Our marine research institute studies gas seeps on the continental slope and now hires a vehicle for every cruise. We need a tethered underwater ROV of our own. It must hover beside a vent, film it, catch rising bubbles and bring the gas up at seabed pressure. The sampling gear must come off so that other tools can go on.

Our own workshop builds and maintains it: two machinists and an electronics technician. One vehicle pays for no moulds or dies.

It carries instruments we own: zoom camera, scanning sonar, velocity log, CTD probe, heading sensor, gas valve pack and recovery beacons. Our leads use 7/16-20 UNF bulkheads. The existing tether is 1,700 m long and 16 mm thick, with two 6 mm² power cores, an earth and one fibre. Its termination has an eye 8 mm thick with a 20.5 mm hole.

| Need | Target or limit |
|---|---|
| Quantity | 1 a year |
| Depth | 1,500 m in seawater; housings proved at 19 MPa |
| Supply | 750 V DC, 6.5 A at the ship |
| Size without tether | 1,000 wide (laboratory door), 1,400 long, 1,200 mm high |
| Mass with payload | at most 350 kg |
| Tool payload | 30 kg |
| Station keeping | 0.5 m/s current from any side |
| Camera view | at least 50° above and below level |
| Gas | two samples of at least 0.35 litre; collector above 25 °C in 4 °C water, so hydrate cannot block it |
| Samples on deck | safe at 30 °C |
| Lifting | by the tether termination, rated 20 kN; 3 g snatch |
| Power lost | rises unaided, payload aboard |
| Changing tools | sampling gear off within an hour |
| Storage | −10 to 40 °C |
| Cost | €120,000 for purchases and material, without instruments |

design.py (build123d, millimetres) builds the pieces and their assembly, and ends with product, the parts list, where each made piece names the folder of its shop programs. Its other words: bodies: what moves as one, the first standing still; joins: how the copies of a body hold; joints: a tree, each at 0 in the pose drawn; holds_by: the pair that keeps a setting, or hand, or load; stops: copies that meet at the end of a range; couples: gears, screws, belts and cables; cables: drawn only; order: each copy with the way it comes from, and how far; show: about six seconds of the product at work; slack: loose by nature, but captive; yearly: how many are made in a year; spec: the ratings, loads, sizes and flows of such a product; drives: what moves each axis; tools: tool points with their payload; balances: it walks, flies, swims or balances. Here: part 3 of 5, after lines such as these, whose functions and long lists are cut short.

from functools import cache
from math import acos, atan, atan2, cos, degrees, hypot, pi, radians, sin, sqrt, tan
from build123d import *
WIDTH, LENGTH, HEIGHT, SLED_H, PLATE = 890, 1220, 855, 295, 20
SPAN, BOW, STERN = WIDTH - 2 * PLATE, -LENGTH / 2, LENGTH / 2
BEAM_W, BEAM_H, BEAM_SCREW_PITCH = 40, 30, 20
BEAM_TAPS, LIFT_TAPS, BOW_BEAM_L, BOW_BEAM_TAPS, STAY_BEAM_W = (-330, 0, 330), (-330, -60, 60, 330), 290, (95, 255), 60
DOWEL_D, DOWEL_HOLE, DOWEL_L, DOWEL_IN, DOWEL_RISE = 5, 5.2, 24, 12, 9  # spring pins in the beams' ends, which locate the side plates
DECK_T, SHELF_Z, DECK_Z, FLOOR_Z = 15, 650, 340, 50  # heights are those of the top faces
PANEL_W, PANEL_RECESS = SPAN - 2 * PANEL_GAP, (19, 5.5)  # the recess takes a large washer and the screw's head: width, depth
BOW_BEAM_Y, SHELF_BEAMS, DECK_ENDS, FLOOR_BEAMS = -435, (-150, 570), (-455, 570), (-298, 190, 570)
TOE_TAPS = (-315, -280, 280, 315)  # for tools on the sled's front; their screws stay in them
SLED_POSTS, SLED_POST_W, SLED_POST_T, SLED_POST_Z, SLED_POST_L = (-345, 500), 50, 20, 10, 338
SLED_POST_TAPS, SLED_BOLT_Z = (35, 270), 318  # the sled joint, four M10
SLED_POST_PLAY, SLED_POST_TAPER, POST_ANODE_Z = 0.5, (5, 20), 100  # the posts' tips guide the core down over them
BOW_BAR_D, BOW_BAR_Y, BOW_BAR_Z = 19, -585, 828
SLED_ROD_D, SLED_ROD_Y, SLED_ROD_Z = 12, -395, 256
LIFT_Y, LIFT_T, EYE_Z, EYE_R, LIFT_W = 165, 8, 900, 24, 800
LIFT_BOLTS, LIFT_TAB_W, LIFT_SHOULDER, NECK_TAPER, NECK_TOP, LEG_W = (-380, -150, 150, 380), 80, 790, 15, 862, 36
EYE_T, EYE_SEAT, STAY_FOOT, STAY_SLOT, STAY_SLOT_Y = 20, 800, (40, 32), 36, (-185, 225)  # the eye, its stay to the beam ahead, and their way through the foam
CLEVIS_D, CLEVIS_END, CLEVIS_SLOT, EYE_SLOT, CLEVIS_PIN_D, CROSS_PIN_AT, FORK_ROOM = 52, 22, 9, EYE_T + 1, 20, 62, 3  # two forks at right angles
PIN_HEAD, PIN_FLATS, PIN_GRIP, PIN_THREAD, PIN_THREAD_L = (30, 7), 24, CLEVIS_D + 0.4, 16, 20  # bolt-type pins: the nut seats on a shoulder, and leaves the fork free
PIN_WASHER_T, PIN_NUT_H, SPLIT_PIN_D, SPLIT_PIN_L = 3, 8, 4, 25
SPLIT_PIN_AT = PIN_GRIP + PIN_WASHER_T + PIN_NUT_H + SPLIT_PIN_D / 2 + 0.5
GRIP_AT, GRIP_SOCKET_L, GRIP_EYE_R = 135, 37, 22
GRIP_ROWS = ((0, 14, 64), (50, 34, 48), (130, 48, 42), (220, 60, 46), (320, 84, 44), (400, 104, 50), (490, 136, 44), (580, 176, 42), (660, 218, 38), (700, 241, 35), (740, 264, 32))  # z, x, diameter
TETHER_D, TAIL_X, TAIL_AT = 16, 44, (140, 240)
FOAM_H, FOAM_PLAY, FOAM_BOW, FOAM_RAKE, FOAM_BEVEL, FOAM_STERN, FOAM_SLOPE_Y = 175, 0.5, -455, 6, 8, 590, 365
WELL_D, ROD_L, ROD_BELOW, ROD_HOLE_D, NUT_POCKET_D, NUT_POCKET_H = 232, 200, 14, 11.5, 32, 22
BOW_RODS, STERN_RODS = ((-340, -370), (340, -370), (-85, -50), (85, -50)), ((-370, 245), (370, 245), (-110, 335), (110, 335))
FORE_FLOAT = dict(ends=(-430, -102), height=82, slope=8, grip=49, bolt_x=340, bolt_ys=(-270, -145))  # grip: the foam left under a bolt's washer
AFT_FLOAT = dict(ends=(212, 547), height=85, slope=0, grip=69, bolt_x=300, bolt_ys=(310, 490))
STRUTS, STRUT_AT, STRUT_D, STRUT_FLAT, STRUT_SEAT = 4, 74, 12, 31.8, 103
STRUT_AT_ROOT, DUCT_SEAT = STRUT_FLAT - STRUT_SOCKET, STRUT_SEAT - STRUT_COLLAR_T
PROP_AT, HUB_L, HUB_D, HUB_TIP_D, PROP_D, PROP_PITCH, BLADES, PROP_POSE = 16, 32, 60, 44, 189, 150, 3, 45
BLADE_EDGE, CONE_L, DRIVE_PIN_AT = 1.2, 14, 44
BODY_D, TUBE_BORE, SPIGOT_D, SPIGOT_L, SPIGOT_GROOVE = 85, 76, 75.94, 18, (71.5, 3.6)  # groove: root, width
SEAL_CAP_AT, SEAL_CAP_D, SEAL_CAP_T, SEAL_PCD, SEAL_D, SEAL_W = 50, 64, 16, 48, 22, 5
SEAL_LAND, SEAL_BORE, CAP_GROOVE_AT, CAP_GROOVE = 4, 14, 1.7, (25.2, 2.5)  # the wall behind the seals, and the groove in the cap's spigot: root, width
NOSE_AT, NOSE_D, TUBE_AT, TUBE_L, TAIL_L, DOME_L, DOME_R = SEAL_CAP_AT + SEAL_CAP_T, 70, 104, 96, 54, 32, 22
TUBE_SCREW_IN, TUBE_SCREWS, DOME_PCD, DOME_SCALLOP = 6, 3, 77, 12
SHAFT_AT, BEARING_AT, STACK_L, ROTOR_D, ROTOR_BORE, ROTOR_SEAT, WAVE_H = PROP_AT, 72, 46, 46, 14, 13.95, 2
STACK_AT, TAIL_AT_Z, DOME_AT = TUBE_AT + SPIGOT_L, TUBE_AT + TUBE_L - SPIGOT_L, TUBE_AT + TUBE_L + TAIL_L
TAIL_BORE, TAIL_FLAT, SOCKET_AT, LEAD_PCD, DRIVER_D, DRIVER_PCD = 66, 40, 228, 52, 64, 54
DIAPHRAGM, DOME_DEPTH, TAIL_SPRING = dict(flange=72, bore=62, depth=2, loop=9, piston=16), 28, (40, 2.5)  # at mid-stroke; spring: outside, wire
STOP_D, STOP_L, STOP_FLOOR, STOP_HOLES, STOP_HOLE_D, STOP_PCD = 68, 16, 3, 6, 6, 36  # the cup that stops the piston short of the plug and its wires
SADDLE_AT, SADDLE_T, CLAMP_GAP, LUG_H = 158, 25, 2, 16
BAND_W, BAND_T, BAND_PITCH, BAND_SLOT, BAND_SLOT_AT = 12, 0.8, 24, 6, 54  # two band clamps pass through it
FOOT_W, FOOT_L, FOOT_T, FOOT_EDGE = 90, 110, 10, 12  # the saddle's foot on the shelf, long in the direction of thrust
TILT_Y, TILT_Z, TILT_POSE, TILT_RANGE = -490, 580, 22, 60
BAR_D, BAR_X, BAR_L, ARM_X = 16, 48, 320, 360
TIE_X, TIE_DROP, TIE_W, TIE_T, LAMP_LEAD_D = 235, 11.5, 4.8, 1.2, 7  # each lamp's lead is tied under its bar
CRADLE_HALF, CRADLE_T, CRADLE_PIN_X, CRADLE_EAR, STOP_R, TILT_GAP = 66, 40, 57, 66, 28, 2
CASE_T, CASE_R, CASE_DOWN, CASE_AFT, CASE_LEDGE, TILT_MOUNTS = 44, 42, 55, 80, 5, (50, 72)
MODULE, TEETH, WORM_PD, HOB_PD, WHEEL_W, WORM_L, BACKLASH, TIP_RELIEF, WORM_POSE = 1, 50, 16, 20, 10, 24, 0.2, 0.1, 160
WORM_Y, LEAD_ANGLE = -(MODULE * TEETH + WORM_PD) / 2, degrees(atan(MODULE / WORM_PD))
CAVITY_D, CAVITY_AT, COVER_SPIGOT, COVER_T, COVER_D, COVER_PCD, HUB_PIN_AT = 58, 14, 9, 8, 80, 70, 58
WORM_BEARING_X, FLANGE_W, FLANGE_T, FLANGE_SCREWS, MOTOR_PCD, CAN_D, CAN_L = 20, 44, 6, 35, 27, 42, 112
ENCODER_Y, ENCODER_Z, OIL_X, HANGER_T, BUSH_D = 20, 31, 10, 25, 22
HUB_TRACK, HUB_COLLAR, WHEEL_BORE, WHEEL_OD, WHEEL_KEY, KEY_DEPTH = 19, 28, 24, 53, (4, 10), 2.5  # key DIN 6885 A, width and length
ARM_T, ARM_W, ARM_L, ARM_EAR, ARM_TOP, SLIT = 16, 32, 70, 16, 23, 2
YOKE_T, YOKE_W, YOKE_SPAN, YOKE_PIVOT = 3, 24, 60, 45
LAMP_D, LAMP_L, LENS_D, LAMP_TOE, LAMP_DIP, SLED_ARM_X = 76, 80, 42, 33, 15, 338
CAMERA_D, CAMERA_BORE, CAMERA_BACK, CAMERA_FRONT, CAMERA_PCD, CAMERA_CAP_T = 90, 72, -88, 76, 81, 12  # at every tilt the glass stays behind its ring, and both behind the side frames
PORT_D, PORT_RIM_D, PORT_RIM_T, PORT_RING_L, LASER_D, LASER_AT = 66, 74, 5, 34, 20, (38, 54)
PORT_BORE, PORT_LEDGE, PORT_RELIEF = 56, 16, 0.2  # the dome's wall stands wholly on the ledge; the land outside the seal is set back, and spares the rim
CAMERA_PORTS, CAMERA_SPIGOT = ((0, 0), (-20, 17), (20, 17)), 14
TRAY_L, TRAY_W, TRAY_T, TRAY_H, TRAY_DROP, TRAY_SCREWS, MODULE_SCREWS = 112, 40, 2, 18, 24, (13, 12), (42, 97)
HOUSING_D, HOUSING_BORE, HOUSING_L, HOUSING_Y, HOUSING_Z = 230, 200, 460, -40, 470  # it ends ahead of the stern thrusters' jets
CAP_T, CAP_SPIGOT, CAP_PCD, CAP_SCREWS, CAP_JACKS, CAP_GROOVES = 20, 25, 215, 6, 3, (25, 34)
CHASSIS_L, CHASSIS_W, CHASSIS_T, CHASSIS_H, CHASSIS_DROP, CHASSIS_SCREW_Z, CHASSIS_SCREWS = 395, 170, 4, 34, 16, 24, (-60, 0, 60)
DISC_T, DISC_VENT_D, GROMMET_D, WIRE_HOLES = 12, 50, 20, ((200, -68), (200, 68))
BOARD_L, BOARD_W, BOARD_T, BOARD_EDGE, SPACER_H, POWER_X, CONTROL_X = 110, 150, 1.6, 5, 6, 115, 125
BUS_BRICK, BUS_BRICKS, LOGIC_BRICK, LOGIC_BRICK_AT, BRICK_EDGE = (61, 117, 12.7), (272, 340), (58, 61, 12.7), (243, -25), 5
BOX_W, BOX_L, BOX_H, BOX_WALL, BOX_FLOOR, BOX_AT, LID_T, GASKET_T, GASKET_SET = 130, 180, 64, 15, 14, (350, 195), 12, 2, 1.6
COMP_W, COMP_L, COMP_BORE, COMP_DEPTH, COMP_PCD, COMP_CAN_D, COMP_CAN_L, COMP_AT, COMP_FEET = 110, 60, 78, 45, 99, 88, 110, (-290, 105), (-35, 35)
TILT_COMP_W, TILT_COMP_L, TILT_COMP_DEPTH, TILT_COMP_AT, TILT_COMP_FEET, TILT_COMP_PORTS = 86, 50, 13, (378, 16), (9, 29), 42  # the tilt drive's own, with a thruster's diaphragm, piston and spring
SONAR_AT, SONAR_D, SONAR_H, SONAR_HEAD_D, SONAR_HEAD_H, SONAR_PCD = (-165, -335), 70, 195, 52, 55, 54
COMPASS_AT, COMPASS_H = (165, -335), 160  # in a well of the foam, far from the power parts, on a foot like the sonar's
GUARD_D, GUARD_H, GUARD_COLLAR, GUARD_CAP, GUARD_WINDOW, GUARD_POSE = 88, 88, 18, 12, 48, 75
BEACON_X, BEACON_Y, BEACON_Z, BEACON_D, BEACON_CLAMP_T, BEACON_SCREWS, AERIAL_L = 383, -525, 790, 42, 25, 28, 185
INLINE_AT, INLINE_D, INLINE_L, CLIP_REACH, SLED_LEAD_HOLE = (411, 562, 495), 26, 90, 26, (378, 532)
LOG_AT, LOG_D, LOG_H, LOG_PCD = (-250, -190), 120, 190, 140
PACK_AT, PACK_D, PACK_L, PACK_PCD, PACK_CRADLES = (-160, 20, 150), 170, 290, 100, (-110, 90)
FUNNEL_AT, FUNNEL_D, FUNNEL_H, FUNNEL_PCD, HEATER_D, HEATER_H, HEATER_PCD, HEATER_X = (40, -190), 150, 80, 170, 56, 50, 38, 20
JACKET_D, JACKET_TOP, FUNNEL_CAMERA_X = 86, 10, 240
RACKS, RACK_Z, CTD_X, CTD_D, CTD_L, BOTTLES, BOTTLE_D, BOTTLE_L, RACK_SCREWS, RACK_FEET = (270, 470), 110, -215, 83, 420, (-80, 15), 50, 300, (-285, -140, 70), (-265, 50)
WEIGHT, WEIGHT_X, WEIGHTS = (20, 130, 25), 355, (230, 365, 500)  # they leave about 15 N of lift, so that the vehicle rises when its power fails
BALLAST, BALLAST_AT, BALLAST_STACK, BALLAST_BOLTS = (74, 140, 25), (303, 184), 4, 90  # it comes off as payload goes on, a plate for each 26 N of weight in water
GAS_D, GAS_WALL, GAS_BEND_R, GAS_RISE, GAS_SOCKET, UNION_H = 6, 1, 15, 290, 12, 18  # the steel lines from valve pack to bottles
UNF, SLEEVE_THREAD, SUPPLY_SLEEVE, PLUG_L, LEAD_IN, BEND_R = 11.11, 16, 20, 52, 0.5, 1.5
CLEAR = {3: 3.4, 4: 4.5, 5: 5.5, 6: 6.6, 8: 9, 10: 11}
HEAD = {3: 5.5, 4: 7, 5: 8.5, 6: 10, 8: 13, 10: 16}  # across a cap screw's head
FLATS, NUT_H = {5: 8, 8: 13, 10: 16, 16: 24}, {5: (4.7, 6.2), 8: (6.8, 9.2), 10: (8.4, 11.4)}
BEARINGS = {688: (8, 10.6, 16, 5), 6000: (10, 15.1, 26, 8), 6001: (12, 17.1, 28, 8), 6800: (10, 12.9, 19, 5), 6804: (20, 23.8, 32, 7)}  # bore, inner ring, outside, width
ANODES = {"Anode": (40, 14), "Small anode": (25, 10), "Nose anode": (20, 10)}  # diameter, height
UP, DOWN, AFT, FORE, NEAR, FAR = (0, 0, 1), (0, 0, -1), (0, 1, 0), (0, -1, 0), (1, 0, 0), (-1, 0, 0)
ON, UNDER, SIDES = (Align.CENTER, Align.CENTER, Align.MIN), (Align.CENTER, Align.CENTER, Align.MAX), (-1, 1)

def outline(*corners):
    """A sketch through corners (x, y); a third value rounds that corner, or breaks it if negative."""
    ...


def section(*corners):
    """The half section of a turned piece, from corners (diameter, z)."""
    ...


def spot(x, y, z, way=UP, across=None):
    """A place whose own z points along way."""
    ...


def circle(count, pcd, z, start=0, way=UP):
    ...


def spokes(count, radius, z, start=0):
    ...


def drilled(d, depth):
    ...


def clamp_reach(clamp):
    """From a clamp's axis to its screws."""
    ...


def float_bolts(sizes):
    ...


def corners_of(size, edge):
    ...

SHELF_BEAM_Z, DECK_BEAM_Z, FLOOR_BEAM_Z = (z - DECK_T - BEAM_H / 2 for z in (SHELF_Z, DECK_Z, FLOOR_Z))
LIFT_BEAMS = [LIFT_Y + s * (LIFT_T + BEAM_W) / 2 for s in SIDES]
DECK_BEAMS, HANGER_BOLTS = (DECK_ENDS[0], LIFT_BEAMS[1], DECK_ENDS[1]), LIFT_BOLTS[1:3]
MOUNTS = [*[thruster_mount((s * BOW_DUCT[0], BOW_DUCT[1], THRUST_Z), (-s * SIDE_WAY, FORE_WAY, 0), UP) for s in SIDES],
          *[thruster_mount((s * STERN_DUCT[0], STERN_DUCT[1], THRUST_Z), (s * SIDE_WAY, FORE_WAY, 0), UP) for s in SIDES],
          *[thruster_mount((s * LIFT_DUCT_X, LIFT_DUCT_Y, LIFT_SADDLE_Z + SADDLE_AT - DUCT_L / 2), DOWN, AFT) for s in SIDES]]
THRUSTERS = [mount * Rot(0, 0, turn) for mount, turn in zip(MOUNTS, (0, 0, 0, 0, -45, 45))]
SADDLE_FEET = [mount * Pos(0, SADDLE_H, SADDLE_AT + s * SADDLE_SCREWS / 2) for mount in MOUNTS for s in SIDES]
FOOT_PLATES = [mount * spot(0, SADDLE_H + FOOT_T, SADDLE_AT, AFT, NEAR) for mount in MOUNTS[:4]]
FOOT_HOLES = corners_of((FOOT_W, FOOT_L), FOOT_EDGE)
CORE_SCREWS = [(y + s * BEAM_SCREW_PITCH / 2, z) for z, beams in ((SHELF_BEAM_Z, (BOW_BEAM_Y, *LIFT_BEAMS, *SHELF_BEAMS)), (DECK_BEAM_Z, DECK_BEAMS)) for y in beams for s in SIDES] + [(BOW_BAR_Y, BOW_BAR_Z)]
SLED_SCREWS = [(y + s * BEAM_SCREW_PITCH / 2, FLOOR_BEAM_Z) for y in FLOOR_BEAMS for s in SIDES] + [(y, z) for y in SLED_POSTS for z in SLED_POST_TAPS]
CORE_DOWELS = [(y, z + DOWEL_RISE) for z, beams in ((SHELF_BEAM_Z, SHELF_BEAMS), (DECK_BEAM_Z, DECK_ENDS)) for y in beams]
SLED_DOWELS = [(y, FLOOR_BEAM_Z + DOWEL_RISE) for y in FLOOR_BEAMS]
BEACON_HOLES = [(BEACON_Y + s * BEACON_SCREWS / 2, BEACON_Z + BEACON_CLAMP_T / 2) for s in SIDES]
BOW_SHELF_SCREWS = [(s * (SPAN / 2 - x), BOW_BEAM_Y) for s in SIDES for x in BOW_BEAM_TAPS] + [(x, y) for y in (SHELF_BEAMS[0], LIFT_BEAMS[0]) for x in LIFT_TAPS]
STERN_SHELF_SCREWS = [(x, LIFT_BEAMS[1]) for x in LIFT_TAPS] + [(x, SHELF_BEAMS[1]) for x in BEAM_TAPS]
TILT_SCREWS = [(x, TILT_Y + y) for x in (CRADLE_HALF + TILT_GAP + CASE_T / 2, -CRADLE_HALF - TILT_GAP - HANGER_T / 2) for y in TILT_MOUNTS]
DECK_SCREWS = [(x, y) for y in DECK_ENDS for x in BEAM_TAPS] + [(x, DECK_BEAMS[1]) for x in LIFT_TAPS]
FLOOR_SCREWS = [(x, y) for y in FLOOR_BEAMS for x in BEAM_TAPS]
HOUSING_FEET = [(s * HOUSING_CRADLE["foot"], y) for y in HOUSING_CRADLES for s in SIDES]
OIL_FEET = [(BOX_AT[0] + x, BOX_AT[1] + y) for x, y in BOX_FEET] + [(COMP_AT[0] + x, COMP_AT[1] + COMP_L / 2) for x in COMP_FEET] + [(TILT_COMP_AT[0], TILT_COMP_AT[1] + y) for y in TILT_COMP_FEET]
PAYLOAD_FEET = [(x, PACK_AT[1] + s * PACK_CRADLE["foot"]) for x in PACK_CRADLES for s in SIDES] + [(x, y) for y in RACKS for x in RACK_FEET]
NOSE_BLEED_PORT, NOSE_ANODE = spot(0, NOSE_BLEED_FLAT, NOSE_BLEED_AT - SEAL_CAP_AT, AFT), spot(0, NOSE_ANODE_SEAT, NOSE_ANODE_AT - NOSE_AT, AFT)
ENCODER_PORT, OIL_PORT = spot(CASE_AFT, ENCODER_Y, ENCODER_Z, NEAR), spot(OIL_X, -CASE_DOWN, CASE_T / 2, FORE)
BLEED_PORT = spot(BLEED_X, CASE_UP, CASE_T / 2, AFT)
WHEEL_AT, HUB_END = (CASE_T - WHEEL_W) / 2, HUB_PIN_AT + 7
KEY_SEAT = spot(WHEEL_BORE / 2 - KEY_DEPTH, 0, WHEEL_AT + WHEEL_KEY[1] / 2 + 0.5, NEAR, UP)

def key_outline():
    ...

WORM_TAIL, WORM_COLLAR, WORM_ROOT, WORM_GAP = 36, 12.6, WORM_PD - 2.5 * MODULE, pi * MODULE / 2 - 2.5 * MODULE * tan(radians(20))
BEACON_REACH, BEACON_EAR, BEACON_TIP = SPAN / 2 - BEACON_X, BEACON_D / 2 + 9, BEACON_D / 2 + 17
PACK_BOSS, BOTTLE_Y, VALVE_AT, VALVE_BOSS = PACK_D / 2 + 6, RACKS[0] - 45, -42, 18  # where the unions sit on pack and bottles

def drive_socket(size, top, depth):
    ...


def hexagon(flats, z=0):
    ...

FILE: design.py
@cache
def button_screw(d, length):
    across, high = 1.9 * d if d < 6 else 1.75 * d, 0.55 * d
    with BuildPart() as screw:
        revolve(section((0, -length), (d, -length, -0.1 * d), (d, 0), (across, 0), (across, 0.2 * high), (0.65 * across, high, 0.5 * d), (0, high)))
        drive_socket(0.6 * d, high, 0.33 * d)
    return screw.part


@cache
def sunk_screw(d, length):
    with BuildPart() as screw:
        revolve(section((0, -length), (d, -length, -0.1 * d), (d, -0.62 * d), (2.24 * d, 0), (0, 0)))
        drive_socket(0.6 * d, 0, 0.4 * d)
    return screw.part


@cache
def set_screw(d, length):
    with BuildPart() as screw:
        revolve(section((0, -length), (d, -length, -0.12 * d), (d, 0), (0, 0)))
        drive_socket(d / 2, 0, 0.5 * d)
    return screw.part


@cache
def hex_bolt(d, length):
    with BuildPart() as bolt:
        revolve(section((0, -length), (d, -length, -0.6), (d, 0), (0, 0)))
        extrude(hexagon(FLATS[d]), 0.64 * d)
    return bolt.part


@cache
def lock_nut(d):
    with BuildPart() as nut:
        extrude(hexagon(FLATS[d]), NUT_H[d][0])
        Cylinder(0.44 * FLATS[d], NUT_H[d][1], align=ON)
        Hole(d / 2)
    return nut.part


@cache
def ring(bore, outside, width):
    """A washer, a spacer or one ring of a bearing."""
    with BuildPart() as part:
        Cylinder(outside / 2, width, align=ON)
        Hole(bore / 2)
    return part.part


def inner_ring(number):
    bore, inner, _, width = BEARINGS[number]
    return ring(bore, inner, width)


def outer_ring(number):
    _, inner, outside, width = BEARINGS[number]
    return ring(inner + 0.4, outside, width)


@cache
def pin(d, length):
    with BuildPart() as dowel:
        revolve(section((0, 0), (d, 0, -0.4), (d, length, -0.4), (0, length)))
    return dowel.part


@cache
def spring_pin(d, length):
    with BuildPart() as sleeve:
        revolve(section((0.6 * d, 0), (d, 0, -0.4), (d, length, -0.4), (0.6 * d, length)))
        Box(d, 0.4, length, align=(Align.MIN, Align.CENTER, Align.MIN), mode=Mode.SUBTRACT)
    return sleeve.part


def threaded_rod(d, length):
    with BuildPart() as rod:
        revolve(section((0, -length), (d, -length, -0.6), (d, 0, -0.6), (0, 0)))
    return rod.part


@cache
def o_ring(bore, cord):
    with BuildPart() as seal:
        Torus((bore + cord) / 2, cord / 2)
    return seal.part


@cache
def lip_seal(shaft, outside, width):
    with BuildPart() as seal:
        revolve(section((outside + 0.2, 0), (outside + 0.2, width), (outside - 2.5, width), (outside - 2.5, 1.5), (shaft + 3.5, 1.5), (shaft + 2.5, width - 0.5), (shaft - 0.3, width - 1.2), (shaft + 1, 0)))
    return seal.part


def make_pin_nut():
    with BuildPart() as nut:
        extrude(hexagon(FLATS[PIN_THREAD]), PIN_NUT_H)
        Hole(PIN_THREAD / 2)
    return nut.part


def make_split_pin():
    """Its eye lies above z = 0, and its legs are spread below the pin."""
    wire_d, spread = SPLIT_PIN_D - 0.4, SPLIT_PIN_L - PIN_THREAD - 1
    with BuildPart() as split:
        Cylinder(wire_d / 2, PIN_THREAD + 1, align=UNDER)
        Cylinder(wire_d / 2, 1, align=ON)
        with Locations(spot(0, 0, 3.3, AFT)):
            Cylinder(7 / 2, 3)
            Cylinder(3.4 / 2, 3, mode=Mode.SUBTRACT)
        with Locations((0, 0, -PIN_THREAD - 0.2)):
            Box(2 * spread, 3, wire_d / 2, align=UNDER)
    return split.part


def band_loop(grow):
    """Round the motor tube, and over the floor of a slot in the saddle."""
    x, y = SADDLE_T / 2 + grow / 2, BAND_SLOT_AT + grow
    radius = BODY_D / 2 + grow
    leave_at = atan2(x, y) + acos(radius / hypot(x, y))
    with BuildSketch() as loop:
        Circle(radius)
        add(outline(*[(s * u, v) for s in SIDES for u, v in ((radius * sin(leave_at), radius * cos(leave_at)), (x, y))[::s]]))
    return loop.sketch


def make_band_clamp():
    worm = spot(0, -BODY_D / 2 - 5, 0, NEAR)
    with BuildPart() as band:
        extrude(band_loop(BAND_T), BAND_W / 2, both=True)
        with Locations(worm):
            Cylinder(5, 18)
        extrude(worm * hexagon(7, 9), 5)
        extrude(band_loop(0), BAND_W, both=True, mode=Mode.SUBTRACT)
    return band.part


def make_wave_washer():
    low, high, t, reach = -0.1, WAVE_H - 0.2, 0.3, 12.7
    with BuildPart() as washer:
        with BuildSketch(Plane.XZ):
            with BuildLine():
                ThreePointArc((-reach, high), (0, low), (reach, high))
                Line((reach, high), (reach, high + t))
                ThreePointArc((reach, high + t), (0, low + t), (-reach, high + t))
                Line((-reach, high + t), (-reach, high))
            make_face()
        extrude(amount=reach, both=True)
        Cylinder(reach - 0.1, 3 * WAVE_H, mode=Mode.INTERSECT)
        Hole(20 / 2)
    return washer.part


def tooth_gap():
    """The gap on +x between two involute teeth of 20 degrees, carried round a hob at the lead angle; the hob is larger than the worm, which crowns the teeth."""
    pitch_r, angle = MODULE * TEETH / 2, radians(20)
    base_r, radii = pitch_r * cos(angle), (pitch_r - 1.25 * MODULE, pitch_r, pitch_r + 1.3 * MODULE)

    def flank(radius, side):
        roll, relief = acos(base_r / radius), TIP_RELIEF if radius > pitch_r else 0
        turn = side * ((pi * MODULE / 2 + BACKLASH + 2 * relief) / (2 * pitch_r) - tan(angle) + angle + tan(roll) - roll)
        return radius * cos(turn), radius * sin(turn)

    with BuildSketch() as face:
        with BuildLine():
            for side in SIDES:
                ThreePointArc(*[flank(r, side) for r in radii])
            for r in radii[::2]:
                Line(flank(r, -1), flank(r, 1))
        make_face()
    return Rot(-LEAD_ANGLE, 0, 0) * revolve(face.sketch, Axis((pitch_r + HOB_PD / 2, 0, 0), AFT))


def make_worm_wheel():
    """Throated: its teeth wrap round the worm, and bear near the middle of their width."""
    gap = tooth_gap()
    with BuildPart() as wheel:
        Cylinder(WHEEL_OD / 2, WHEEL_W)
        Torus(-WORM_Y, WORM_PD / 2 - MODULE, mode=Mode.SUBTRACT)
        with PolarLocations(0, TEETH, 180 / TEETH):
            add(gap, mode=Mode.SUBTRACT)
        Hole(WHEEL_BORE / 2)
        Box(WHEEL_BORE / 2 + 1.8, WHEEL_KEY[0], WHEEL_W, align=(Align.MIN, Align.CENTER, Align.CENTER), mode=Mode.SUBTRACT)
    return wheel.part


def make_wheel_key():
    with BuildPart() as key:
        extrude(key_outline(), WHEEL_KEY[0])
    return key.part


def make_circlip():
    with BuildPart() as clip:
        Cylinder(15.2 / 2, 1, align=ON)
        with Locations((7, 0)):
            Box(4, 7, 1, align=ON)
            Box(6, 1, 1, align=ON, mode=Mode.SUBTRACT)
        Hole(11.5 / 2)
    return clip.part


def diaphragm(sizes):
    flange, bore, depth, loop = (sizes[key] for key in ("flange", "bore", "depth", "loop"))
    with BuildPart() as skin:
        revolve(section((0, -depth), (bore - 8, -depth, 2), (bore - 8, loop - 1, 1.4), (bore - 2, loop - 1, 1.4), (bore - 2, 0), (flange, 0), (flange, 1.5), (bore, 1.5),
                        (bore, loop, 2.4), (bore - 10, loop, 2.4), (bore - 10, 1 - depth, 1), (0, 1 - depth)))
    return skin.part


def make_grommet():
    body, lip, top = GROMMET_D + 0.4, GROMMET_D + 4, CHASSIS_T + 2
    with BuildPart() as grommet:
        revolve(section((14, -3, 1), (body, -3, -1), (body, CHASSIS_T), (lip, CHASSIS_T), (lip, top, 1), (14, top, 1)))
    return grommet.part


def pad(size):
    with BuildPart() as block:
        Box(*size, align=ON)
    return block.part


def make_earth_lug():
    with BuildPart() as lug:
        Cylinder(8 / 2, 0.8, align=ON)
        Box(8, 3.6, 0.8, align=(Align.MAX, Align.CENTER, Align.MIN))
        with Locations((-6, 0)):
            Box(6, 3.6, 2.6, align=(Align.MAX, Align.CENTER, Align.MIN))
        Hole(4.3 / 2)
    return lug.part


def make_stator():
    with BuildPart() as stator:
        revolve(section((ROTOR_D + 1, 0), (50, 0), (50, -7, 2), (64, -7, 2), (64, 0), (SPIGOT_D, 0), (SPIGOT_D, STACK_L), (64, STACK_L), (64, STACK_L + 7, 2), (50, STACK_L + 7, 2), (50, STACK_L), (ROTOR_D + 1, STACK_L)))
        with PolarLocations((ROTOR_D + 1) / 2, 12):
            Box(6, 2, STACK_L, align=ON, mode=Mode.SUBTRACT)
    return stator.part


def make_rotor():
    with BuildPart() as rotor:
        revolve(section((ROTOR_BORE, 0, -0.5), (ROTOR_D, 0), (ROTOR_D, STACK_L), (ROTOR_BORE, STACK_L, -0.5)))
        with PolarLocations(ROTOR_D / 2, 10):
            Box(5, 1.5, STACK_L, align=ON, mode=Mode.SUBTRACT)
    return rotor.part


def fitting(thread, flats, *corners, bore=0):
    """A part that screws into a port at z = 0 by a thread 10 long; corners give its body above the hexagon."""
    with BuildPart() as part:
        revolve(section((0, -10), (thread, -10, -0.8), (thread, 0), (corners[0][0], 0), *corners, (0, corners[-1][1])))
        extrude(hexagon(flats), 6)
        if bore:
            Hole(bore / 2)
    return part.part


@cache
def make_bulkhead(sleeve=SLEEVE_THREAD):
    return fitting(UNF, sleeve + 3, (sleeve, 18, -0.8))


def make_relief_valve():
    return fitting(UNF, 19, (16, 24, -2))


def make_depth_sensor():
    return fitting(UNF, 22, (20, 34, -2))


def make_vent_plug():
    return fitting(UNF, 17, (12, 10, -1))


def make_hose_barb():
    return fitting(10, 17, (12, 10), (20, 10, -1), (20, 30, -1), bore=5)


def make_gas_union():
    with BuildPart() as union:
        add(fitting(10, 14, (12, UNION_H), bore=GAS_D - 2 * GAS_WALL))
        extrude(hexagon(14, UNION_H), -9)
        with Locations((0, 0, UNION_H)):
            drilled(GAS_D, GAS_SOCKET)
    return union.part


def make_penetrator():
    return fitting(24, 32, (30, 16), (20, 30))


@cache
def make_fill_valve():
    """It lies flush enough to pass a saddle; the filling nozzle opens it through the socket."""
    with BuildPart() as valve:
        revolve(section((0, -10), (8, -10, -0.6), (8, 0), (13, 0), (13, 3, -0.6), (0, 3)))
        drive_socket(4, 3, 3)
    return valve.part


def make_nose_bleed_screw():
    with BuildPart() as screw:
        revolve(section((0, -8), (4, -8, -0.4), (4, 0), (HEAD[4], 0), (HEAD[4], 3, -0.4), (0, 3)))
        drive_socket(2.5, 3, 2)
    return screw.part


@cache
def make_plug(sleeve=SLEEVE_THREAD):
    with BuildPart() as plug:
        revolve(section((sleeve, 8), (sleeve + 6, 8, -1), (sleeve + 6, 28, -2), (sleeve, 28), (sleeve, 38), (11, PLUG_L), (0, PLUG_L), (0, 18), (sleeve, 18)))
    return plug.part


def make_inline_connector():
    with BuildPart() as pair:
        revolve(section((0, -INLINE_L / 2), (11, -INLINE_L / 2), (17, -24), (INLINE_D, -24, -2), (INLINE_D, 24, -2), (17, 24), (11, INLINE_L / 2), (0, INLINE_L / 2)))
    return pair.part


def make_p_clip():
    wall = SPAN / 2 - INLINE_AT[0]
    with BuildPart() as clip:
        Cylinder(wall, 14)
        with Locations((wall, 0)):
            Box(2, CLIP_REACH + 7, 14, align=(Align.MAX, Align.MIN, Align.CENTER))
        Hole(INLINE_D / 2)
        with Locations(spot(wall, CLIP_REACH, 0, NEAR)):
            drilled(CLEAR[5], 2)
    return clip.part


def make_cable_tie():
    with BuildPart() as tie:
        for grow, mode in ((TIE_T, Mode.ADD), (0, Mode.SUBTRACT)):
            bar, cord = BAR_D / 2 - 0.02 + grow, LAMP_LEAD_D / 2 + grow
            lean = (bar - cord) / TIE_DROP
            with BuildSketch():
                Circle(bar)
                with Locations((0, -TIE_DROP)):
                    Circle(cord)
                add(outline(*[(s * r * sqrt(1 - lean ** 2), y - r * lean) for s, r, y in ((-1, bar, 0), (1, bar, 0), (1, cord, -TIE_DROP), (-1, cord, -TIE_DROP))]))
            extrude(amount=TIE_W / 2, both=True, mode=mode)
        with Locations((0, BAR_D / 2 + TIE_T / 2)):
            Box(7, 5, TIE_W + 3, align=(Align.CENTER, Align.MIN, Align.CENTER))
    return tie.part

GEARMOTOR_L, TANG_AT = 76, WORM_TAIL - 6.5 - CASE_R - FLANGE_T


def make_gearmotor():
    with BuildPart() as motor:
        revolve(section((6.1, 0), (32, 0, -0.5), (32, 36), (30, 36), (30, GEARMOTOR_L, -1), (0, GEARMOTOR_L), (0, 10), (6.1, 10)))
        with Locations(*circle(2, MOTOR_PCD, 0, 0, DOWN)):
            drilled(3, 6)
    return motor.part


def make_gearmotor_shaft():
    with BuildPart() as shaft:
        revolve(section((0, TANG_AT), (6, TANG_AT), (6, 9.9), (0, 9.9)))
        with Locations(*[(s * 3.45, 0, TANG_AT) for s in SIDES]):
            Box(4, 8, 7, align=ON, mode=Mode.SUBTRACT)
    return shaft.part


def make_read_head():
    with BuildPart() as head:
        add(ring(41, CAVITY_D - 0.1, 6))
        Box(CAVITY_D, 16, 6, align=(Align.MIN, Align.CENTER, Align.MIN), mode=Mode.INTERSECT)
    return head.part


def make_camera_module():
    with BuildPart() as module:
        with Locations((MODULE_SCREWS[0] - 12, 0)):
            Box(85, 44, 2 * (TRAY_DROP - TRAY_T), align=(Align.MIN, Align.CENTER, Align.MIN))
        chamfer(module.edges().filter_by(Axis.X), 3)
        with Locations(spot(MODULE_SCREWS[0] + 73, 0, TRAY_DROP - TRAY_T, NEAR)):
            Cylinder(20, 34, align=ON)
        with Locations(*[spot(x, 0, 0, DOWN) for x in MODULE_SCREWS]):
            drilled(3, 6)
    return module.part


def make_dome_port():
    with BuildPart() as port:
        Sphere(PORT_D / 2, arc_size1=0, align=ON)
        Cylinder(PORT_RIM_D / 2, PORT_RIM_T, align=ON)
        Sphere(PORT_BORE / 2, mode=Mode.SUBTRACT)
    return port.part


LASER_BACK, LAMP_BACK, SLED_CAMERA_BACK = -62, -48, -68  # where their moulded leads leave


def make_laser():
    with BuildPart() as laser:
        revolve(section((0, LASER_BACK), (8, LASER_BACK), (13, -45), (LASER_D - 0.1, -45, -1), (LASER_D - 0.1, 80, -1), (10, 80), (10, 77), (0, 77)))
    return laser.part


def make_lamp():
    front = LAMP_L - 32
    with BuildPart() as lamp:
        revolve(section((0, LAMP_BACK), (9, LAMP_BACK), (15, -32), (56, -32, 8), (56, 18), (LAMP_D, 25, 2), (LAMP_D, front, 4), (LENS_D + 8, front), (LENS_D, front - 2), (LENS_D, front - 7), (0, front - 7)))
        with Locations(spot(0, 0, 0, NEAR)):
            Cylinder(8, YOKE_SPAN)
        with Locations(*[spot(s * YOKE_SPAN / 2, 0, 0, (s, 0, 0)) for s in SIDES]):
            drilled(5, 10)
    return lamp.part


def make_lamp_lens():
    with BuildPart() as lens:
        Cylinder(LENS_D / 2, 5, align=ON)
    return lens.part


SLED_CAMERA_DROP = 22


def make_sled_camera():
    with BuildPart() as camera:
        revolve(section((0, SLED_CAMERA_BACK), (8, SLED_CAMERA_BACK), (13, -50), (36, -50, 3), (36, 34), (40, 36), (40, 50, -1), (24, 50), (24, 46), (0, 46)))
        with Locations(spot(0, SLED_CAMERA_DROP, 0, AFT)):
            Cylinder(8, 8, align=UNDER)
            Cylinder(6 / 2, 10, align=ON)
    return camera.part


def make_sled_camera_port():
    with BuildPart() as port:
        Cylinder(24 / 2, 3, align=ON)
    return port.part


def pod(height):
    """An instrument that stands on the bow shelf, with its connector underneath."""
    with BuildPart() as case:
        revolve(section((0, 0), (SONAR_D, 0, -1), (SONAR_D, height, -2), (0, height)))
        with Locations(spot(0, 0, 0, DOWN)):
            drilled(UNF, 12)
        with Locations(*circle(3, SONAR_PCD, 0, 0, DOWN)):
            drilled(5, 12)
    return case.part


def make_sonar_head():
    with BuildPart() as head:
        revolve(section((0, 0), (SONAR_HEAD_D, 0), (SONAR_HEAD_D, SONAR_HEAD_H, 6), (0, SONAR_HEAD_H)))
    return head.part


STROBE_H = 88


def make_strobe():
    with BuildPart() as strobe:
        revolve(section((0, -6), (BEACON_D, -6, 3), (BEACON_D, STROBE_H - 22), (BEACON_D + 6, STROBE_H - 20), (BEACON_D + 6, STROBE_H, -2), (12, STROBE_H), (12, STROBE_H + 38, 4), (0, STROBE_H + 38)))
    return strobe.part


def make_strobe_lens():
    with BuildPart() as lens:
        revolve(section((BEACON_D - 10, 0), (BEACON_D, 0), (BEACON_D, 57, 16), (0, 57), (0, 52), (BEACON_D - 10, 52, 11)))
    return lens.part


def make_radio_beacon():
    with BuildPart() as beacon:
        revolve(section((0, -6), (BEACON_D, -6, 3), (BEACON_D, 66, 6), (18, 66), (18, 80, -2), (11, 80), (9, 66 + AERIAL_L), (11, 66 + AERIAL_L), (11, 76 + AERIAL_L, 4), (0, 76 + AERIAL_L)))
    return beacon.part


def make_tether_grip():
    """The tether's strength termination in its taped sleeve; the tail leaves beside the socket."""
    with BuildPart() as grip:
        for z, x, d in GRIP_ROWS:
            with BuildSketch(Plane.XY.offset(z)):
                with Locations(Pos(x, 0) * Rot(0, 0, 90)):
                    Circle(d / 2)
        loft()
        revolve(section((0, -GRIP_SOCKET_L), (CLEVIS_D, -GRIP_SOCKET_L, -8), (CLEVIS_D, 0), (0, 0)))
        with BuildSketch(Plane.XZ):
            with Locations((0, CROSS_PIN_AT - GRIP_AT)):
                Rectangle(2 * GRIP_EYE_R, GRIP_AT - CROSS_PIN_AT, align=(Align.CENTER, Align.MIN))
                Circle(GRIP_EYE_R)
                Circle((CLEVIS_PIN_D + 0.5) / 2, mode=Mode.SUBTRACT)
        extrude(amount=LIFT_T / 2, both=True)
        with Locations((TAIL_X, 0, 50)):
            Cylinder(11, 60, align=UNDER)
    return grip.part


def anode(d, height):
    with BuildPart() as zinc:
        revolve(section((CLEAR[6], 0), (d, 0), (d - 4, height, 3), (CLEAR[6], height)))
    return zinc.part


def make_trim_weight():
    with BuildPart() as weight:
        Box(*WEIGHT, align=ON)
        fillet(weight.edges().filter_by(Axis.Z), 8)
        Hole(CLEAR[6] / 2)
    return weight.part


def make_ballast_plate():
    with BuildPart() as plate:
        Box(*BALLAST, align=ON)
        fillet(plate.edges().filter_by(Axis.Z), 8)
        with Locations(*[(0, s * BALLAST_BOLTS / 2) for s in SIDES]):
            Hole(CLEAR[8] / 2)
    return plate.part


def unit(size, lid_h=0):
    """A cased module on a base with two screw holes."""
    with BuildPart() as module:
        Box(*size, align=ON)
        if lid_h:
            Cylinder(min(size[:2]) / 2 - 3, size[2] + lid_h, align=ON)
        with Locations(*corners_of(size, BRICK_EDGE)[:2]):
            Hole(CLEAR[3] / 2)
    return module.part


def box_unit(width, height):
    with BuildPart() as part:
        Box(60, width, 6, align=ON)
        Box(40, width, height, align=ON)
        with Locations(*[(s * 25, 0) for s in SIDES]):
            Hole(CLEAR[3] / 2)
    return part.part


LOG_DROP = 25


def make_velocity_log():
    with BuildPart() as log:
        revolve(section((0, -LOG_DROP), (LOG_D, -LOG_DROP, -12), (LOG_D, 0), (LOG_PCD + 16, 0), (LOG_PCD + 16, 8), (LOG_D - 10, 8), (LOG_D - 10, LOG_H - LOG_DROP, -4), (0, LOG_H - LOG_DROP)))
        with Locations(*circle(4, LOG_PCD, 8, 45)):
            drilled(CLEAR[6], 8)
        with Locations((0, 0, LOG_H - LOG_DROP)):
            drilled(UNF, 12)
    return log.part


PACK_GAS = [spot(0, -PACK_BOSS, FUNNEL_AT[0] - PACK_AT[0], FORE), *[spot(-PACK_BOSS, 0, x - PACK_AT[0], FAR) for x in BOTTLES]]  # the inlet ahead, and one port on top for each bottle
PACK_PORTS = [*circle(6, PACK_PCD, PACK_L), Pos(0, 0, PACK_L)]


def make_valve_pack():
    with BuildPart() as pack:
        revolve(section((0, 0), (PACK_D, 0, -4), (PACK_D, PACK_L, -4), (0, PACK_L)))
        with Locations(*PACK_PORTS):
            drilled(UNF, 12)
        with Locations(*PACK_GAS):
            Cylinder(9, 10, align=UNDER)
            drilled(10, 12)
    return pack.part


def make_ctd():
    with BuildPart() as ctd:
        revolve(section((0, 0), (CTD_D, 0, -3), (CTD_D, CTD_L - 80, -3), (50, CTD_L - 80), (50, CTD_L, 6), (0, CTD_L)))
        with Locations(spot(0, 0, 0, DOWN)):
            drilled(UNF, 12)
    return ctd.part


BOTTLE_PORT = spot(0, VALVE_BOSS, VALVE_AT, AFT)


def make_sample_bottle():
    """Its valve has the hand wheel ahead, the port above and the burst disc below."""
    with BuildPart() as bottle:
        revolve(section((0, VALVE_AT - 32), (32, VALVE_AT - 32, 2), (32, VALVE_AT - 22, 2), (10, VALVE_AT - 22), (10, VALVE_AT - 12), (22, VALVE_AT - 12), (22, VALVE_AT + 12), (14, VALVE_AT + 12), (14, 0),
                        (BOTTLE_D, 0, 16), (BOTTLE_D, BOTTLE_L, 22), (0, BOTTLE_L)))
        extrude(spot(0, 0, VALVE_AT, FORE) * hexagon(14), 24)
        with Locations(BOTTLE_PORT):
            Cylinder(9, VALVE_BOSS, align=UNDER)
            drilled(10, 12)
    return bottle.part


# ---- Where each copy sits
PLACES = {}


def sit(frames, **copies):
    """Adds copies, placed within each of these frames; an underscore in a name is a space."""
    for name, places in copies.items():
        PLACES.setdefault(name.replace("_", " "), []).extend(frame * place for frame in frames for place in (places if isinstance(places, list) else [places]))


def along(*stations):
    return [Pos(0, 0, z) for z in stations]


def through_sides(holes, lift=0):
    return [spot(s * (WIDTH / 2 + lift), y, z, (s, 0, 0)) for s in SIDES for y, z in holes]


def on_level(points, z, way=UP):
    return [spot(x, y, z, way) for x, y in points]


def lamp_mount(x, y, z):
    """The yoke's seat under an arm that hangs from (x, y, z), toed toward the keel."""
    toe = radians(LAMP_TOE if x < 0 else -LAMP_TOE)
    return spot(x, y, z - ARM_L, DOWN, (cos(toe), sin(toe), 0))


WORLD, FLIP, WASHER_T, BONDING_T = [Location()], Rot(180, 0, 0), 1.6, 0.7
SIDE_PLATES = [spot(x, 0, 0, NEAR, AFT) for x in (-WIDTH / 2, SPAN / 2)]
HOUSING = spot(0, HOUSING_Y, HOUSING_Z, AFT, FAR)
FRONT_CAP, REAR_CAP = HOUSING * Pos(0, 0, -CAP_T), HOUSING * Pos(0, 0, HOUSING_L + CAP_T) * FLIP
CHASSIS = HOUSING * spot(0, -CHASSIS_DROP, CAP_SPIGOT, AFT, UP)
CASE = spot(CRADLE_HALF + TILT_GAP, TILT_Y, TILT_Z, NEAR, AFT)
HANGER = spot(-CRADLE_HALF - TILT_GAP - HANGER_T, TILT_Y, TILT_Z, NEAR, AFT)
WORM = CASE * spot(0, WORM_Y, CASE_T / 2, NEAR, AFT) * Rot(0, 0, WORM_POSE)
SIGHT = (0, -cos(radians(TILT_POSE)), -sin(radians(TILT_POSE)))
CAMERA = spot(0, TILT_Y, TILT_Z, SIGHT, NEAR)
CAMERA_CAP = CAMERA * Pos(0, 0, CAMERA_BACK - CAMERA_CAP_T)
TRAY = CAMERA * spot(0, -TRAY_DROP, CAMERA_BACK + CAMERA_SPIGOT, AFT, UP)
TILT_ARMS, SLED_ARMS = ([spot(s * x, y, z, NEAR, AFT) for s in SIDES] for x, y, z in ((ARM_X, TILT_Y, TILT_Z), (SLED_ARM_X, SLED_ROD_Y, SLED_ROD_Z)))
YOKES = [*[lamp_mount(s * ARM_X, TILT_Y, TILT_Z) for s in SIDES], lamp_mount(-SLED_ARM_X, SLED_ROD_Y, SLED_ROD_Z)]
LAMPS = [yoke * spot(0, 0, YOKE_PIVOT, (0, cos(radians(LAMP_DIP)), sin(radians(LAMP_DIP))), NEAR) for yoke in YOKES]
SLED_CAMERA = spot(SLED_ARM_X, SLED_ROD_Y, SLED_ROD_Z - ARM_L - SLED_CAMERA_DROP, FORE, NEAR)
FUNNEL_CAMERA = spot(FUNNEL_CAMERA_X, FUNNEL_AT[1], FLOOR_Z + SLED_CAMERA_DROP, FAR, AFT)
POSTS = [spot(s * (SPAN - SLED_POST_T) / 2, y, SLED_H, (s, 0, 0), UP) for s in SIDES for y in SLED_POSTS]
BOX, COMPENSATOR = Pos(*BOX_AT, DECK_Z), spot(*COMP_AT, DECK_Z + COMP_W / 2, AFT, FAR)
TILT_COMPENSATOR = spot(*TILT_COMP_AT, DECK_Z + TILT_COMP_W / 2, AFT, FAR)
SONAR, COMPASS, CLEVIS = Pos(*SONAR_AT, SHELF_Z), Pos(*COMPASS_AT, SHELF_Z), Pos(0, LIFT_Y, EYE_Z)
BEACONS = [spot(s * BEACON_X, BEACON_Y, BEACON_Z + BEACON_CLAMP_T / 2, UP, (s, 0, 0)) for s in SIDES]
PACK, LOG, FUNNEL = spot(*PACK_AT, NEAR, DOWN), Pos(*LOG_AT, FLOOR_Z), Pos(*FUNNEL_AT, FLOOR_Z)
CTD, BOTTLE_SEATS = spot(CTD_X, RACKS[0] - 90, RACK_Z, AFT, FAR), [spot(x, BOTTLE_Y, RACK_Z, AFT, FAR) for x in BOTTLES]
LUG_TOP, SHELF_UNDER, DECK_UNDER, FLOOR_UNDER = -CLAMP_GAP / 2 - LUG_H, SHELF_Z - DECK_T, DECK_Z - DECK_T, FLOOR_Z - DECK_T


def strap_screws(clamp):
    return [spot(s * clamp_reach(clamp), LUG_TOP, 0, FORE) for s in SIDES]


def halves(kind):
    """The names of the bulkhead and the plug of one kind of connector."""
    return [f"{kind} {half}".strip().capitalize() for half in ("bulkhead", "plug")]


def connect(kind, port):
    """A bulkhead and its plug at a port; gives their kind and copy number."""
    sit(WORLD, **dict.fromkeys(halves(kind), port))
    return kind, len(PLACES[halves(kind)[1]])


def anodes(frames, name="Anode"):
    """An anode and its screw in each of these frames; gives their name and copy numbers."""
    sit(frames, **{name: Location(), f"{name} screw": along(ANODES[name][1])})
    return name, range(len(PLACES[name]) - len(frames) + 1, len(PLACES[name]) + 1)


PROBE = ""  # the plain kind of connector, for instruments on 24 V and a serial line


# Frame, foam and top units
sit(WORLD, Side_frame=SIDE_PLATES, Sled_side=SIDE_PLATES, Deck=along(DECK_Z), Sled_floor=along(FLOOR_Z), Bow_shelf=along(SHELF_Z), Stern_shelf=along(SHELF_Z), Bow_foam=along(SHELF_Z), Stern_foam=along(SHELF_Z),
    Cross_beam=[Pos(0, y, z) for z, beams in ((SHELF_BEAM_Z, SHELF_BEAMS[1:]), (DECK_BEAM_Z, DECK_ENDS), (FLOOR_BEAM_Z, FLOOR_BEAMS[1:])) for y in beams], Stay_beam=Pos(0, SHELF_BEAMS[0], SHELF_BEAM_Z),
    Toe_beam=Pos(0, FLOOR_BEAMS[0], FLOOR_BEAM_Z), Toe_screw=[spot(x, FLOOR_BEAMS[0] - BEAM_W / 2, FLOOR_BEAM_Z, FORE) for x in TOE_TAPS],
    Lift_beam=[*[Pos(0, y, SHELF_BEAM_Z) for y in LIFT_BEAMS], Pos(0, DECK_BEAMS[1], DECK_BEAM_Z)], Bow_beam=[spot(s * (SPAN - BOW_BEAM_L) / 2, BOW_BEAM_Y, SHELF_BEAM_Z, UP, (s, 0, 0)) for s in SIDES],
    Sled_post=POSTS, Dowel=through_sides(CORE_DOWELS, -PLATE - DOWEL_IN) + through_sides(SLED_DOWELS, -PLATE - DOWEL_IN), Lift_eye=spot(-EYE_T / 2, 0, 0, NEAR, AFT),
    Bow_bar=spot(0, BOW_BAR_Y, BOW_BAR_Z, NEAR), Sled_rod=spot(0, SLED_ROD_Y, SLED_ROD_Z, NEAR), Lift_plate=spot(0, LIFT_Y + LIFT_T / 2, 0, FORE, NEAR),
    Frame_washer=through_sides(CORE_SCREWS) + through_sides(SLED_SCREWS), Frame_screw=through_sides(CORE_SCREWS, WASHER_T) + through_sides(SLED_SCREWS, WASHER_T),
    Sled_bolt_washer=through_sides([(y, SLED_BOLT_Z) for y in SLED_POSTS]), Sled_bolt=through_sides([(y, SLED_BOLT_Z) for y in SLED_POSTS], 2),
    Side_washer=through_sides([(SLED_ROD_Y, SLED_ROD_Z)]) + through_sides(BEACON_HOLES), Side_screw=through_sides([(SLED_ROD_Y, SLED_ROD_Z)], WASHER_T) + through_sides(BEACON_HOLES, WASHER_T),
    Tilt_screw=on_level(TILT_SCREWS, SHELF_Z), Fore_float=along(DECK_UNDER), Aft_float=along(DECK_UNDER),
    Foam_rod=on_level(BOW_RODS + STERN_RODS, SHELF_UNDER - ROD_BELOW + ROD_L),
    Strobe=Pos(BEACON_X, BEACON_Y, BEACON_Z), Strobe_lens=Pos(BEACON_X, BEACON_Y, BEACON_Z + STROBE_H), Radio_beacon=Pos(-BEACON_X, BEACON_Y, BEACON_Z),
    Inline_connector=Pos(*INLINE_AT), Connector_clip=Pos(*INLINE_AT), Clip_screw=spot(WIDTH / 2, INLINE_AT[1] + CLIP_REACH, INLINE_AT[2], NEAR), Clip_nut=spot(SPAN / 2 - 2, INLINE_AT[1] + CLIP_REACH, INLINE_AT[2], FAR))
sit([seat for screws, z in ((BOW_SHELF_SCREWS + STERN_SHELF_SCREWS, SHELF_Z), (DECK_SCREWS, DECK_Z), (FLOOR_SCREWS, FLOOR_Z)) for seat in on_level(screws, z - PANEL_RECESS[1])],
    Deck_washer=Location(), Deck_screw=along(WASHER_T))
sit(on_level(HOUSING_FEET + OIL_FEET, DECK_UNDER, DOWN) + on_level(PAYLOAD_FEET, FLOOR_UNDER, DOWN), Foot_washer=Location(), Foot_screw=along(WASHER_T))
sit([spot(x, LIFT_BEAMS[0] - BEAM_W / 2, SHELF_BEAM_Z, FORE) for x in LIFT_BOLTS], Lift_washer=Location(), Lift_bolt=along(2))
sit([spot(x, LIFT_BEAMS[1] + BEAM_W / 2, SHELF_BEAM_Z, AFT) for x in LIFT_BOLTS], Lift_washer=Location(), Lift_nut=along(2))
sit([spot(x, LIFT_Y - LIFT_T / 2, DECK_BEAM_Z, FORE) for x in HANGER_BOLTS], Lift_washer=Location(), Hanger_bolt=along(2))
sit([spot(x, DECK_BEAMS[1] + BEAM_W / 2, DECK_BEAM_Z, AFT) for x in HANGER_BOLTS], Lift_washer=Location(), Lift_nut=along(2))
sit(on_level([(0, SHELF_BEAMS[0])], SHELF_UNDER - BEAM_H, DOWN), Lift_washer=Location(), Stay_bolt=along(2))
SHELF_ANODES = anodes(on_level([(LIFT_TAPS[1], LIFT_BEAMS[0]), (LIFT_TAPS[2], LIFT_BEAMS[1]), (LIFT_TAPS[1], SHELF_BEAMS[0]), (0, SHELF_BEAMS[1])], SHELF_UNDER - BEAM_H, DOWN))
DECK_ANODES = anodes(on_level([*[(x, DECK_BEAMS[1]) for x in LIFT_TAPS[::3]], *[(0, y) for y in DECK_ENDS]], DECK_UNDER - BEAM_H, DOWN))
POST_ANODES = anodes([post * spot(POST_ANODE_Z - SLED_H, 0, -SLED_POST_T / 2, DOWN) for post in POSTS], "Small anode")
sit(on_level(BOW_RODS + STERN_RODS, SHELF_UNDER, DOWN) + on_level(BOW_RODS + STERN_RODS, SHELF_Z + FOAM_H - NUT_POCKET_H), Foam_washer=Location(), Foam_nut=along(2))
for name, sizes in (("Fore", FORE_FLOAT), ("Aft", AFT_FLOAT)):
    sit(on_level(float_bolts(sizes), DECK_UNDER - sizes["grip"], DOWN), Float_washer=Location(), **{f"{name} float bolt": along(2)})
    sit(on_level(float_bolts(sizes), DECK_Z), Float_washer=Location(), Float_nut=along(2))
sit(BEACONS, Beacon_clamp=Location(), Pinch_screw=spot(-BEACON_EAR - 1, 14, 0, AFT))
sit([SONAR], Sonar=Location(), Sonar_head=along(SONAR_H), Sonar_guard=Pos(0, 0, FOAM_H) * Rot(0, 0, GUARD_POSE), Set_screw=spokes(2, SONAR_D / 2 + 8, FOAM_H + GUARD_COLLAR / 2, GUARD_POSE))
sit([COMPASS], Compass=Location())
sit([SONAR, COMPASS], Small_washer=circle(3, SONAR_PCD, -DECK_T, 0, DOWN), Sonar_screw=circle(3, SONAR_PCD, -DECK_T - 1, 0, DOWN))
sit([CLEVIS], Tether_clevis=Rot(0, 0, 90), Tether_grip=along(GRIP_AT))
sit([CLEVIS * spot(0, 0, 0, NEAR, DOWN), CLEVIS * spot(0, 0, CROSS_PIN_AT, AFT, NEAR)], Clevis_pin=along(-CLEVIS_D / 2))
sit(PLACES["Clevis pin"], Pin_washer=along(PIN_GRIP), Pin_nut=along(PIN_GRIP + PIN_WASHER_T), Split_pin=spot(PIN_THREAD / 2, 0, SPLIT_PIN_AT, NEAR, AFT))

# Thrusters: far and near at the bow, at the stern, and upright. Both lip seals open toward the oil: the sea lifts the outer one and fills the greased room between them, so neither bears more than the oil's 0.3 bar
# Each is filled on the bench, nose up, from the valve in its tail until the oil runs clear at the bleed screw
sit(MOUNTS, Saddle=along(SADDLE_AT), Band_clamp=along(*[SADDLE_AT + s * BAND_PITCH / 2 for s in SIDES]))
sit(SADDLE_FEET[:8], Saddle_screw=spot(0, FOOT_T, 0, AFT))
sit(FOOT_PLATES, Saddle_foot=Location(), Shelf_screw=on_level(FOOT_HOLES, DECK_T), Shelf_nut=on_level(FOOT_HOLES, -FOOT_T, DOWN))
sit(SADDLE_FEET[8:], Lift_saddle_screw=spot(0, LIFT_T, 0, AFT))
sit(THRUSTERS[0::2], Left_propeller=Pos(0, 0, PROP_AT) * Rot(0, 0, PROP_POSE))
sit(THRUSTERS[1::2], Right_propeller=Pos(0, 0, PROP_AT) * Rot(0, 0, PROP_POSE))
sit([t * Rot(0, 0, PROP_POSE) for t in THRUSTERS], Thruster_shaft=along(SHAFT_AT), Drive_pin=spot(-12, 0, DRIVE_PIN_AT, NEAR))
sit(THRUSTERS, Duct=Location(), Strut=spokes(STRUTS, STRUT_AT_ROOT, STRUT_AT), Strut_screw=spokes(STRUTS, STRUT_SEAT, STRUT_AT),
    Propeller_cone=along(PROP_AT - CONE_L), Lock_washer=spot(0, 0, PROP_AT - CONE_L + 9, DOWN), Propeller_screw=spot(0, 0, PROP_AT - CONE_L + 9 - 2.2, DOWN), Shaft_clip=along(BEARING_AT - 1.05),
    Seal_cap=along(SEAL_CAP_AT), Shaft_seal=along(SEAL_CAP_AT, SEAL_CAP_AT + SEAL_W), Seal_cap_ring=along(NOSE_AT + CAP_GROOVE_AT + CAP_GROOVE[1] / 2), Seal_cap_screw=circle(4, SEAL_PCD, NOSE_AT - 2.5, 45, DOWN),
    Nose=along(NOSE_AT), Thrust_inner_ring=along(BEARING_AT, BEARING_AT + 8), Thrust_outer_ring=along(BEARING_AT, BEARING_AT + 8), Tail_inner_ring=along(TAIL_AT_Z), Tail_outer_ring=along(TAIL_AT_Z),
    Wave_washer=along(TAIL_AT_Z + BEARINGS[6000][3]), Motor_tube=along(TUBE_AT), Tube_ring=along(TUBE_AT + 13.2, TAIL_AT_Z + 4.8), Stator=along(STACK_AT), Rotor=along(STACK_AT),
    Tube_screw=[p for z in (TUBE_SCREW_IN, TUBE_L - TUBE_SCREW_IN) for p in spokes(TUBE_SCREWS, BODY_D / 2, TUBE_AT + z, 90)],
    Tail=along(TAIL_AT_Z), Fill_valve=spot(0, TAIL_FLAT, SOCKET_AT, AFT), Driver_board=along(TUBE_AT + TUBE_L + SPACER_H),
    Board_spacer=circle(3, DRIVER_PCD, TUBE_AT + TUBE_L, 30), Board_screw=circle(3, DRIVER_PCD, TUBE_AT + TUBE_L + SPACER_H + BOARD_T, 30),
    Nose_bleed_screw=Pos(0, 0, SEAL_CAP_AT) * NOSE_BLEED_PORT, Piston_stop=along(DOME_AT - STOP_L), Tail_dome=along(DOME_AT))
sit([*[t * Pos(0, 0, DOME_AT) for t in THRUSTERS], TILT_COMPENSATOR * Pos(0, 0, TILT_COMP_L)],
    Tail_diaphragm=Location(), Tail_piston=along(1 - DIAPHRAGM["depth"]), Tail_spring=along(4 - DIAPHRAGM["depth"]), Dome_screw=circle(4, DOME_PCD, 9, 45))
anodes([t * Pos(0, 0, NOSE_AT) * NOSE_ANODE for t in THRUSTERS], "Nose anode")  # threads, countersinks and screw seats are masked bare, which bonds cap, tube, tail and dome to it
THRUSTER_PLUGS = [connect("Thruster inlet", t * spot(0, -TAIL_FLAT, SOCKET_AT, FORE)) for t in THRUSTERS]

# Tilt drive, camera and lamps
COVER_AT = CASE_T - COVER_SPIGOT

sit([CASE], Tilt_case=Location(), Tilt_cover=along(COVER_AT), Cover_ring=along(COVER_AT + 4.4), Cover_screw=circle(4, COVER_PCD, CASE_T + COVER_T), Bleed_screw=BLEED_PORT,
    Hub_inner_ring=along(7, COVER_AT), Hub_outer_ring=along(7, COVER_AT), Hub_seal=[Location(), Pos(0, 0, CASE_T + COVER_T) * FLIP], Hub_pin=Rot(0, 0, TILT_POSE) * spot(-10, 0, HUB_PIN_AT, NEAR),
    Encoder_ring=along(WHEEL_AT + WHEEL_W + 1), Read_head=Pos(0, 0, WHEEL_AT + WHEEL_W + 1) * Rot(0, 0, 44), Hose_barb=OIL_PORT)
sit([CASE * Rot(0, 0, TILT_POSE)], Tilt_hub=Location(), Worm_wheel=along(CASE_T / 2), Wheel_key=KEY_SEAT)
sit([WORM], Worm=Location(), Worm_inner_ring=along(WORM_BEARING_X), Worm_outer_ring=along(WORM_BEARING_X), Worm_nose_inner_ring=along(-WORM_BEARING_X - 5), Worm_nose_outer_ring=along(-WORM_BEARING_X - 5),
    Gearmotor_shaft=Pos(0, 0, CASE_R + FLANGE_T) * Rot(0, 0, 90))
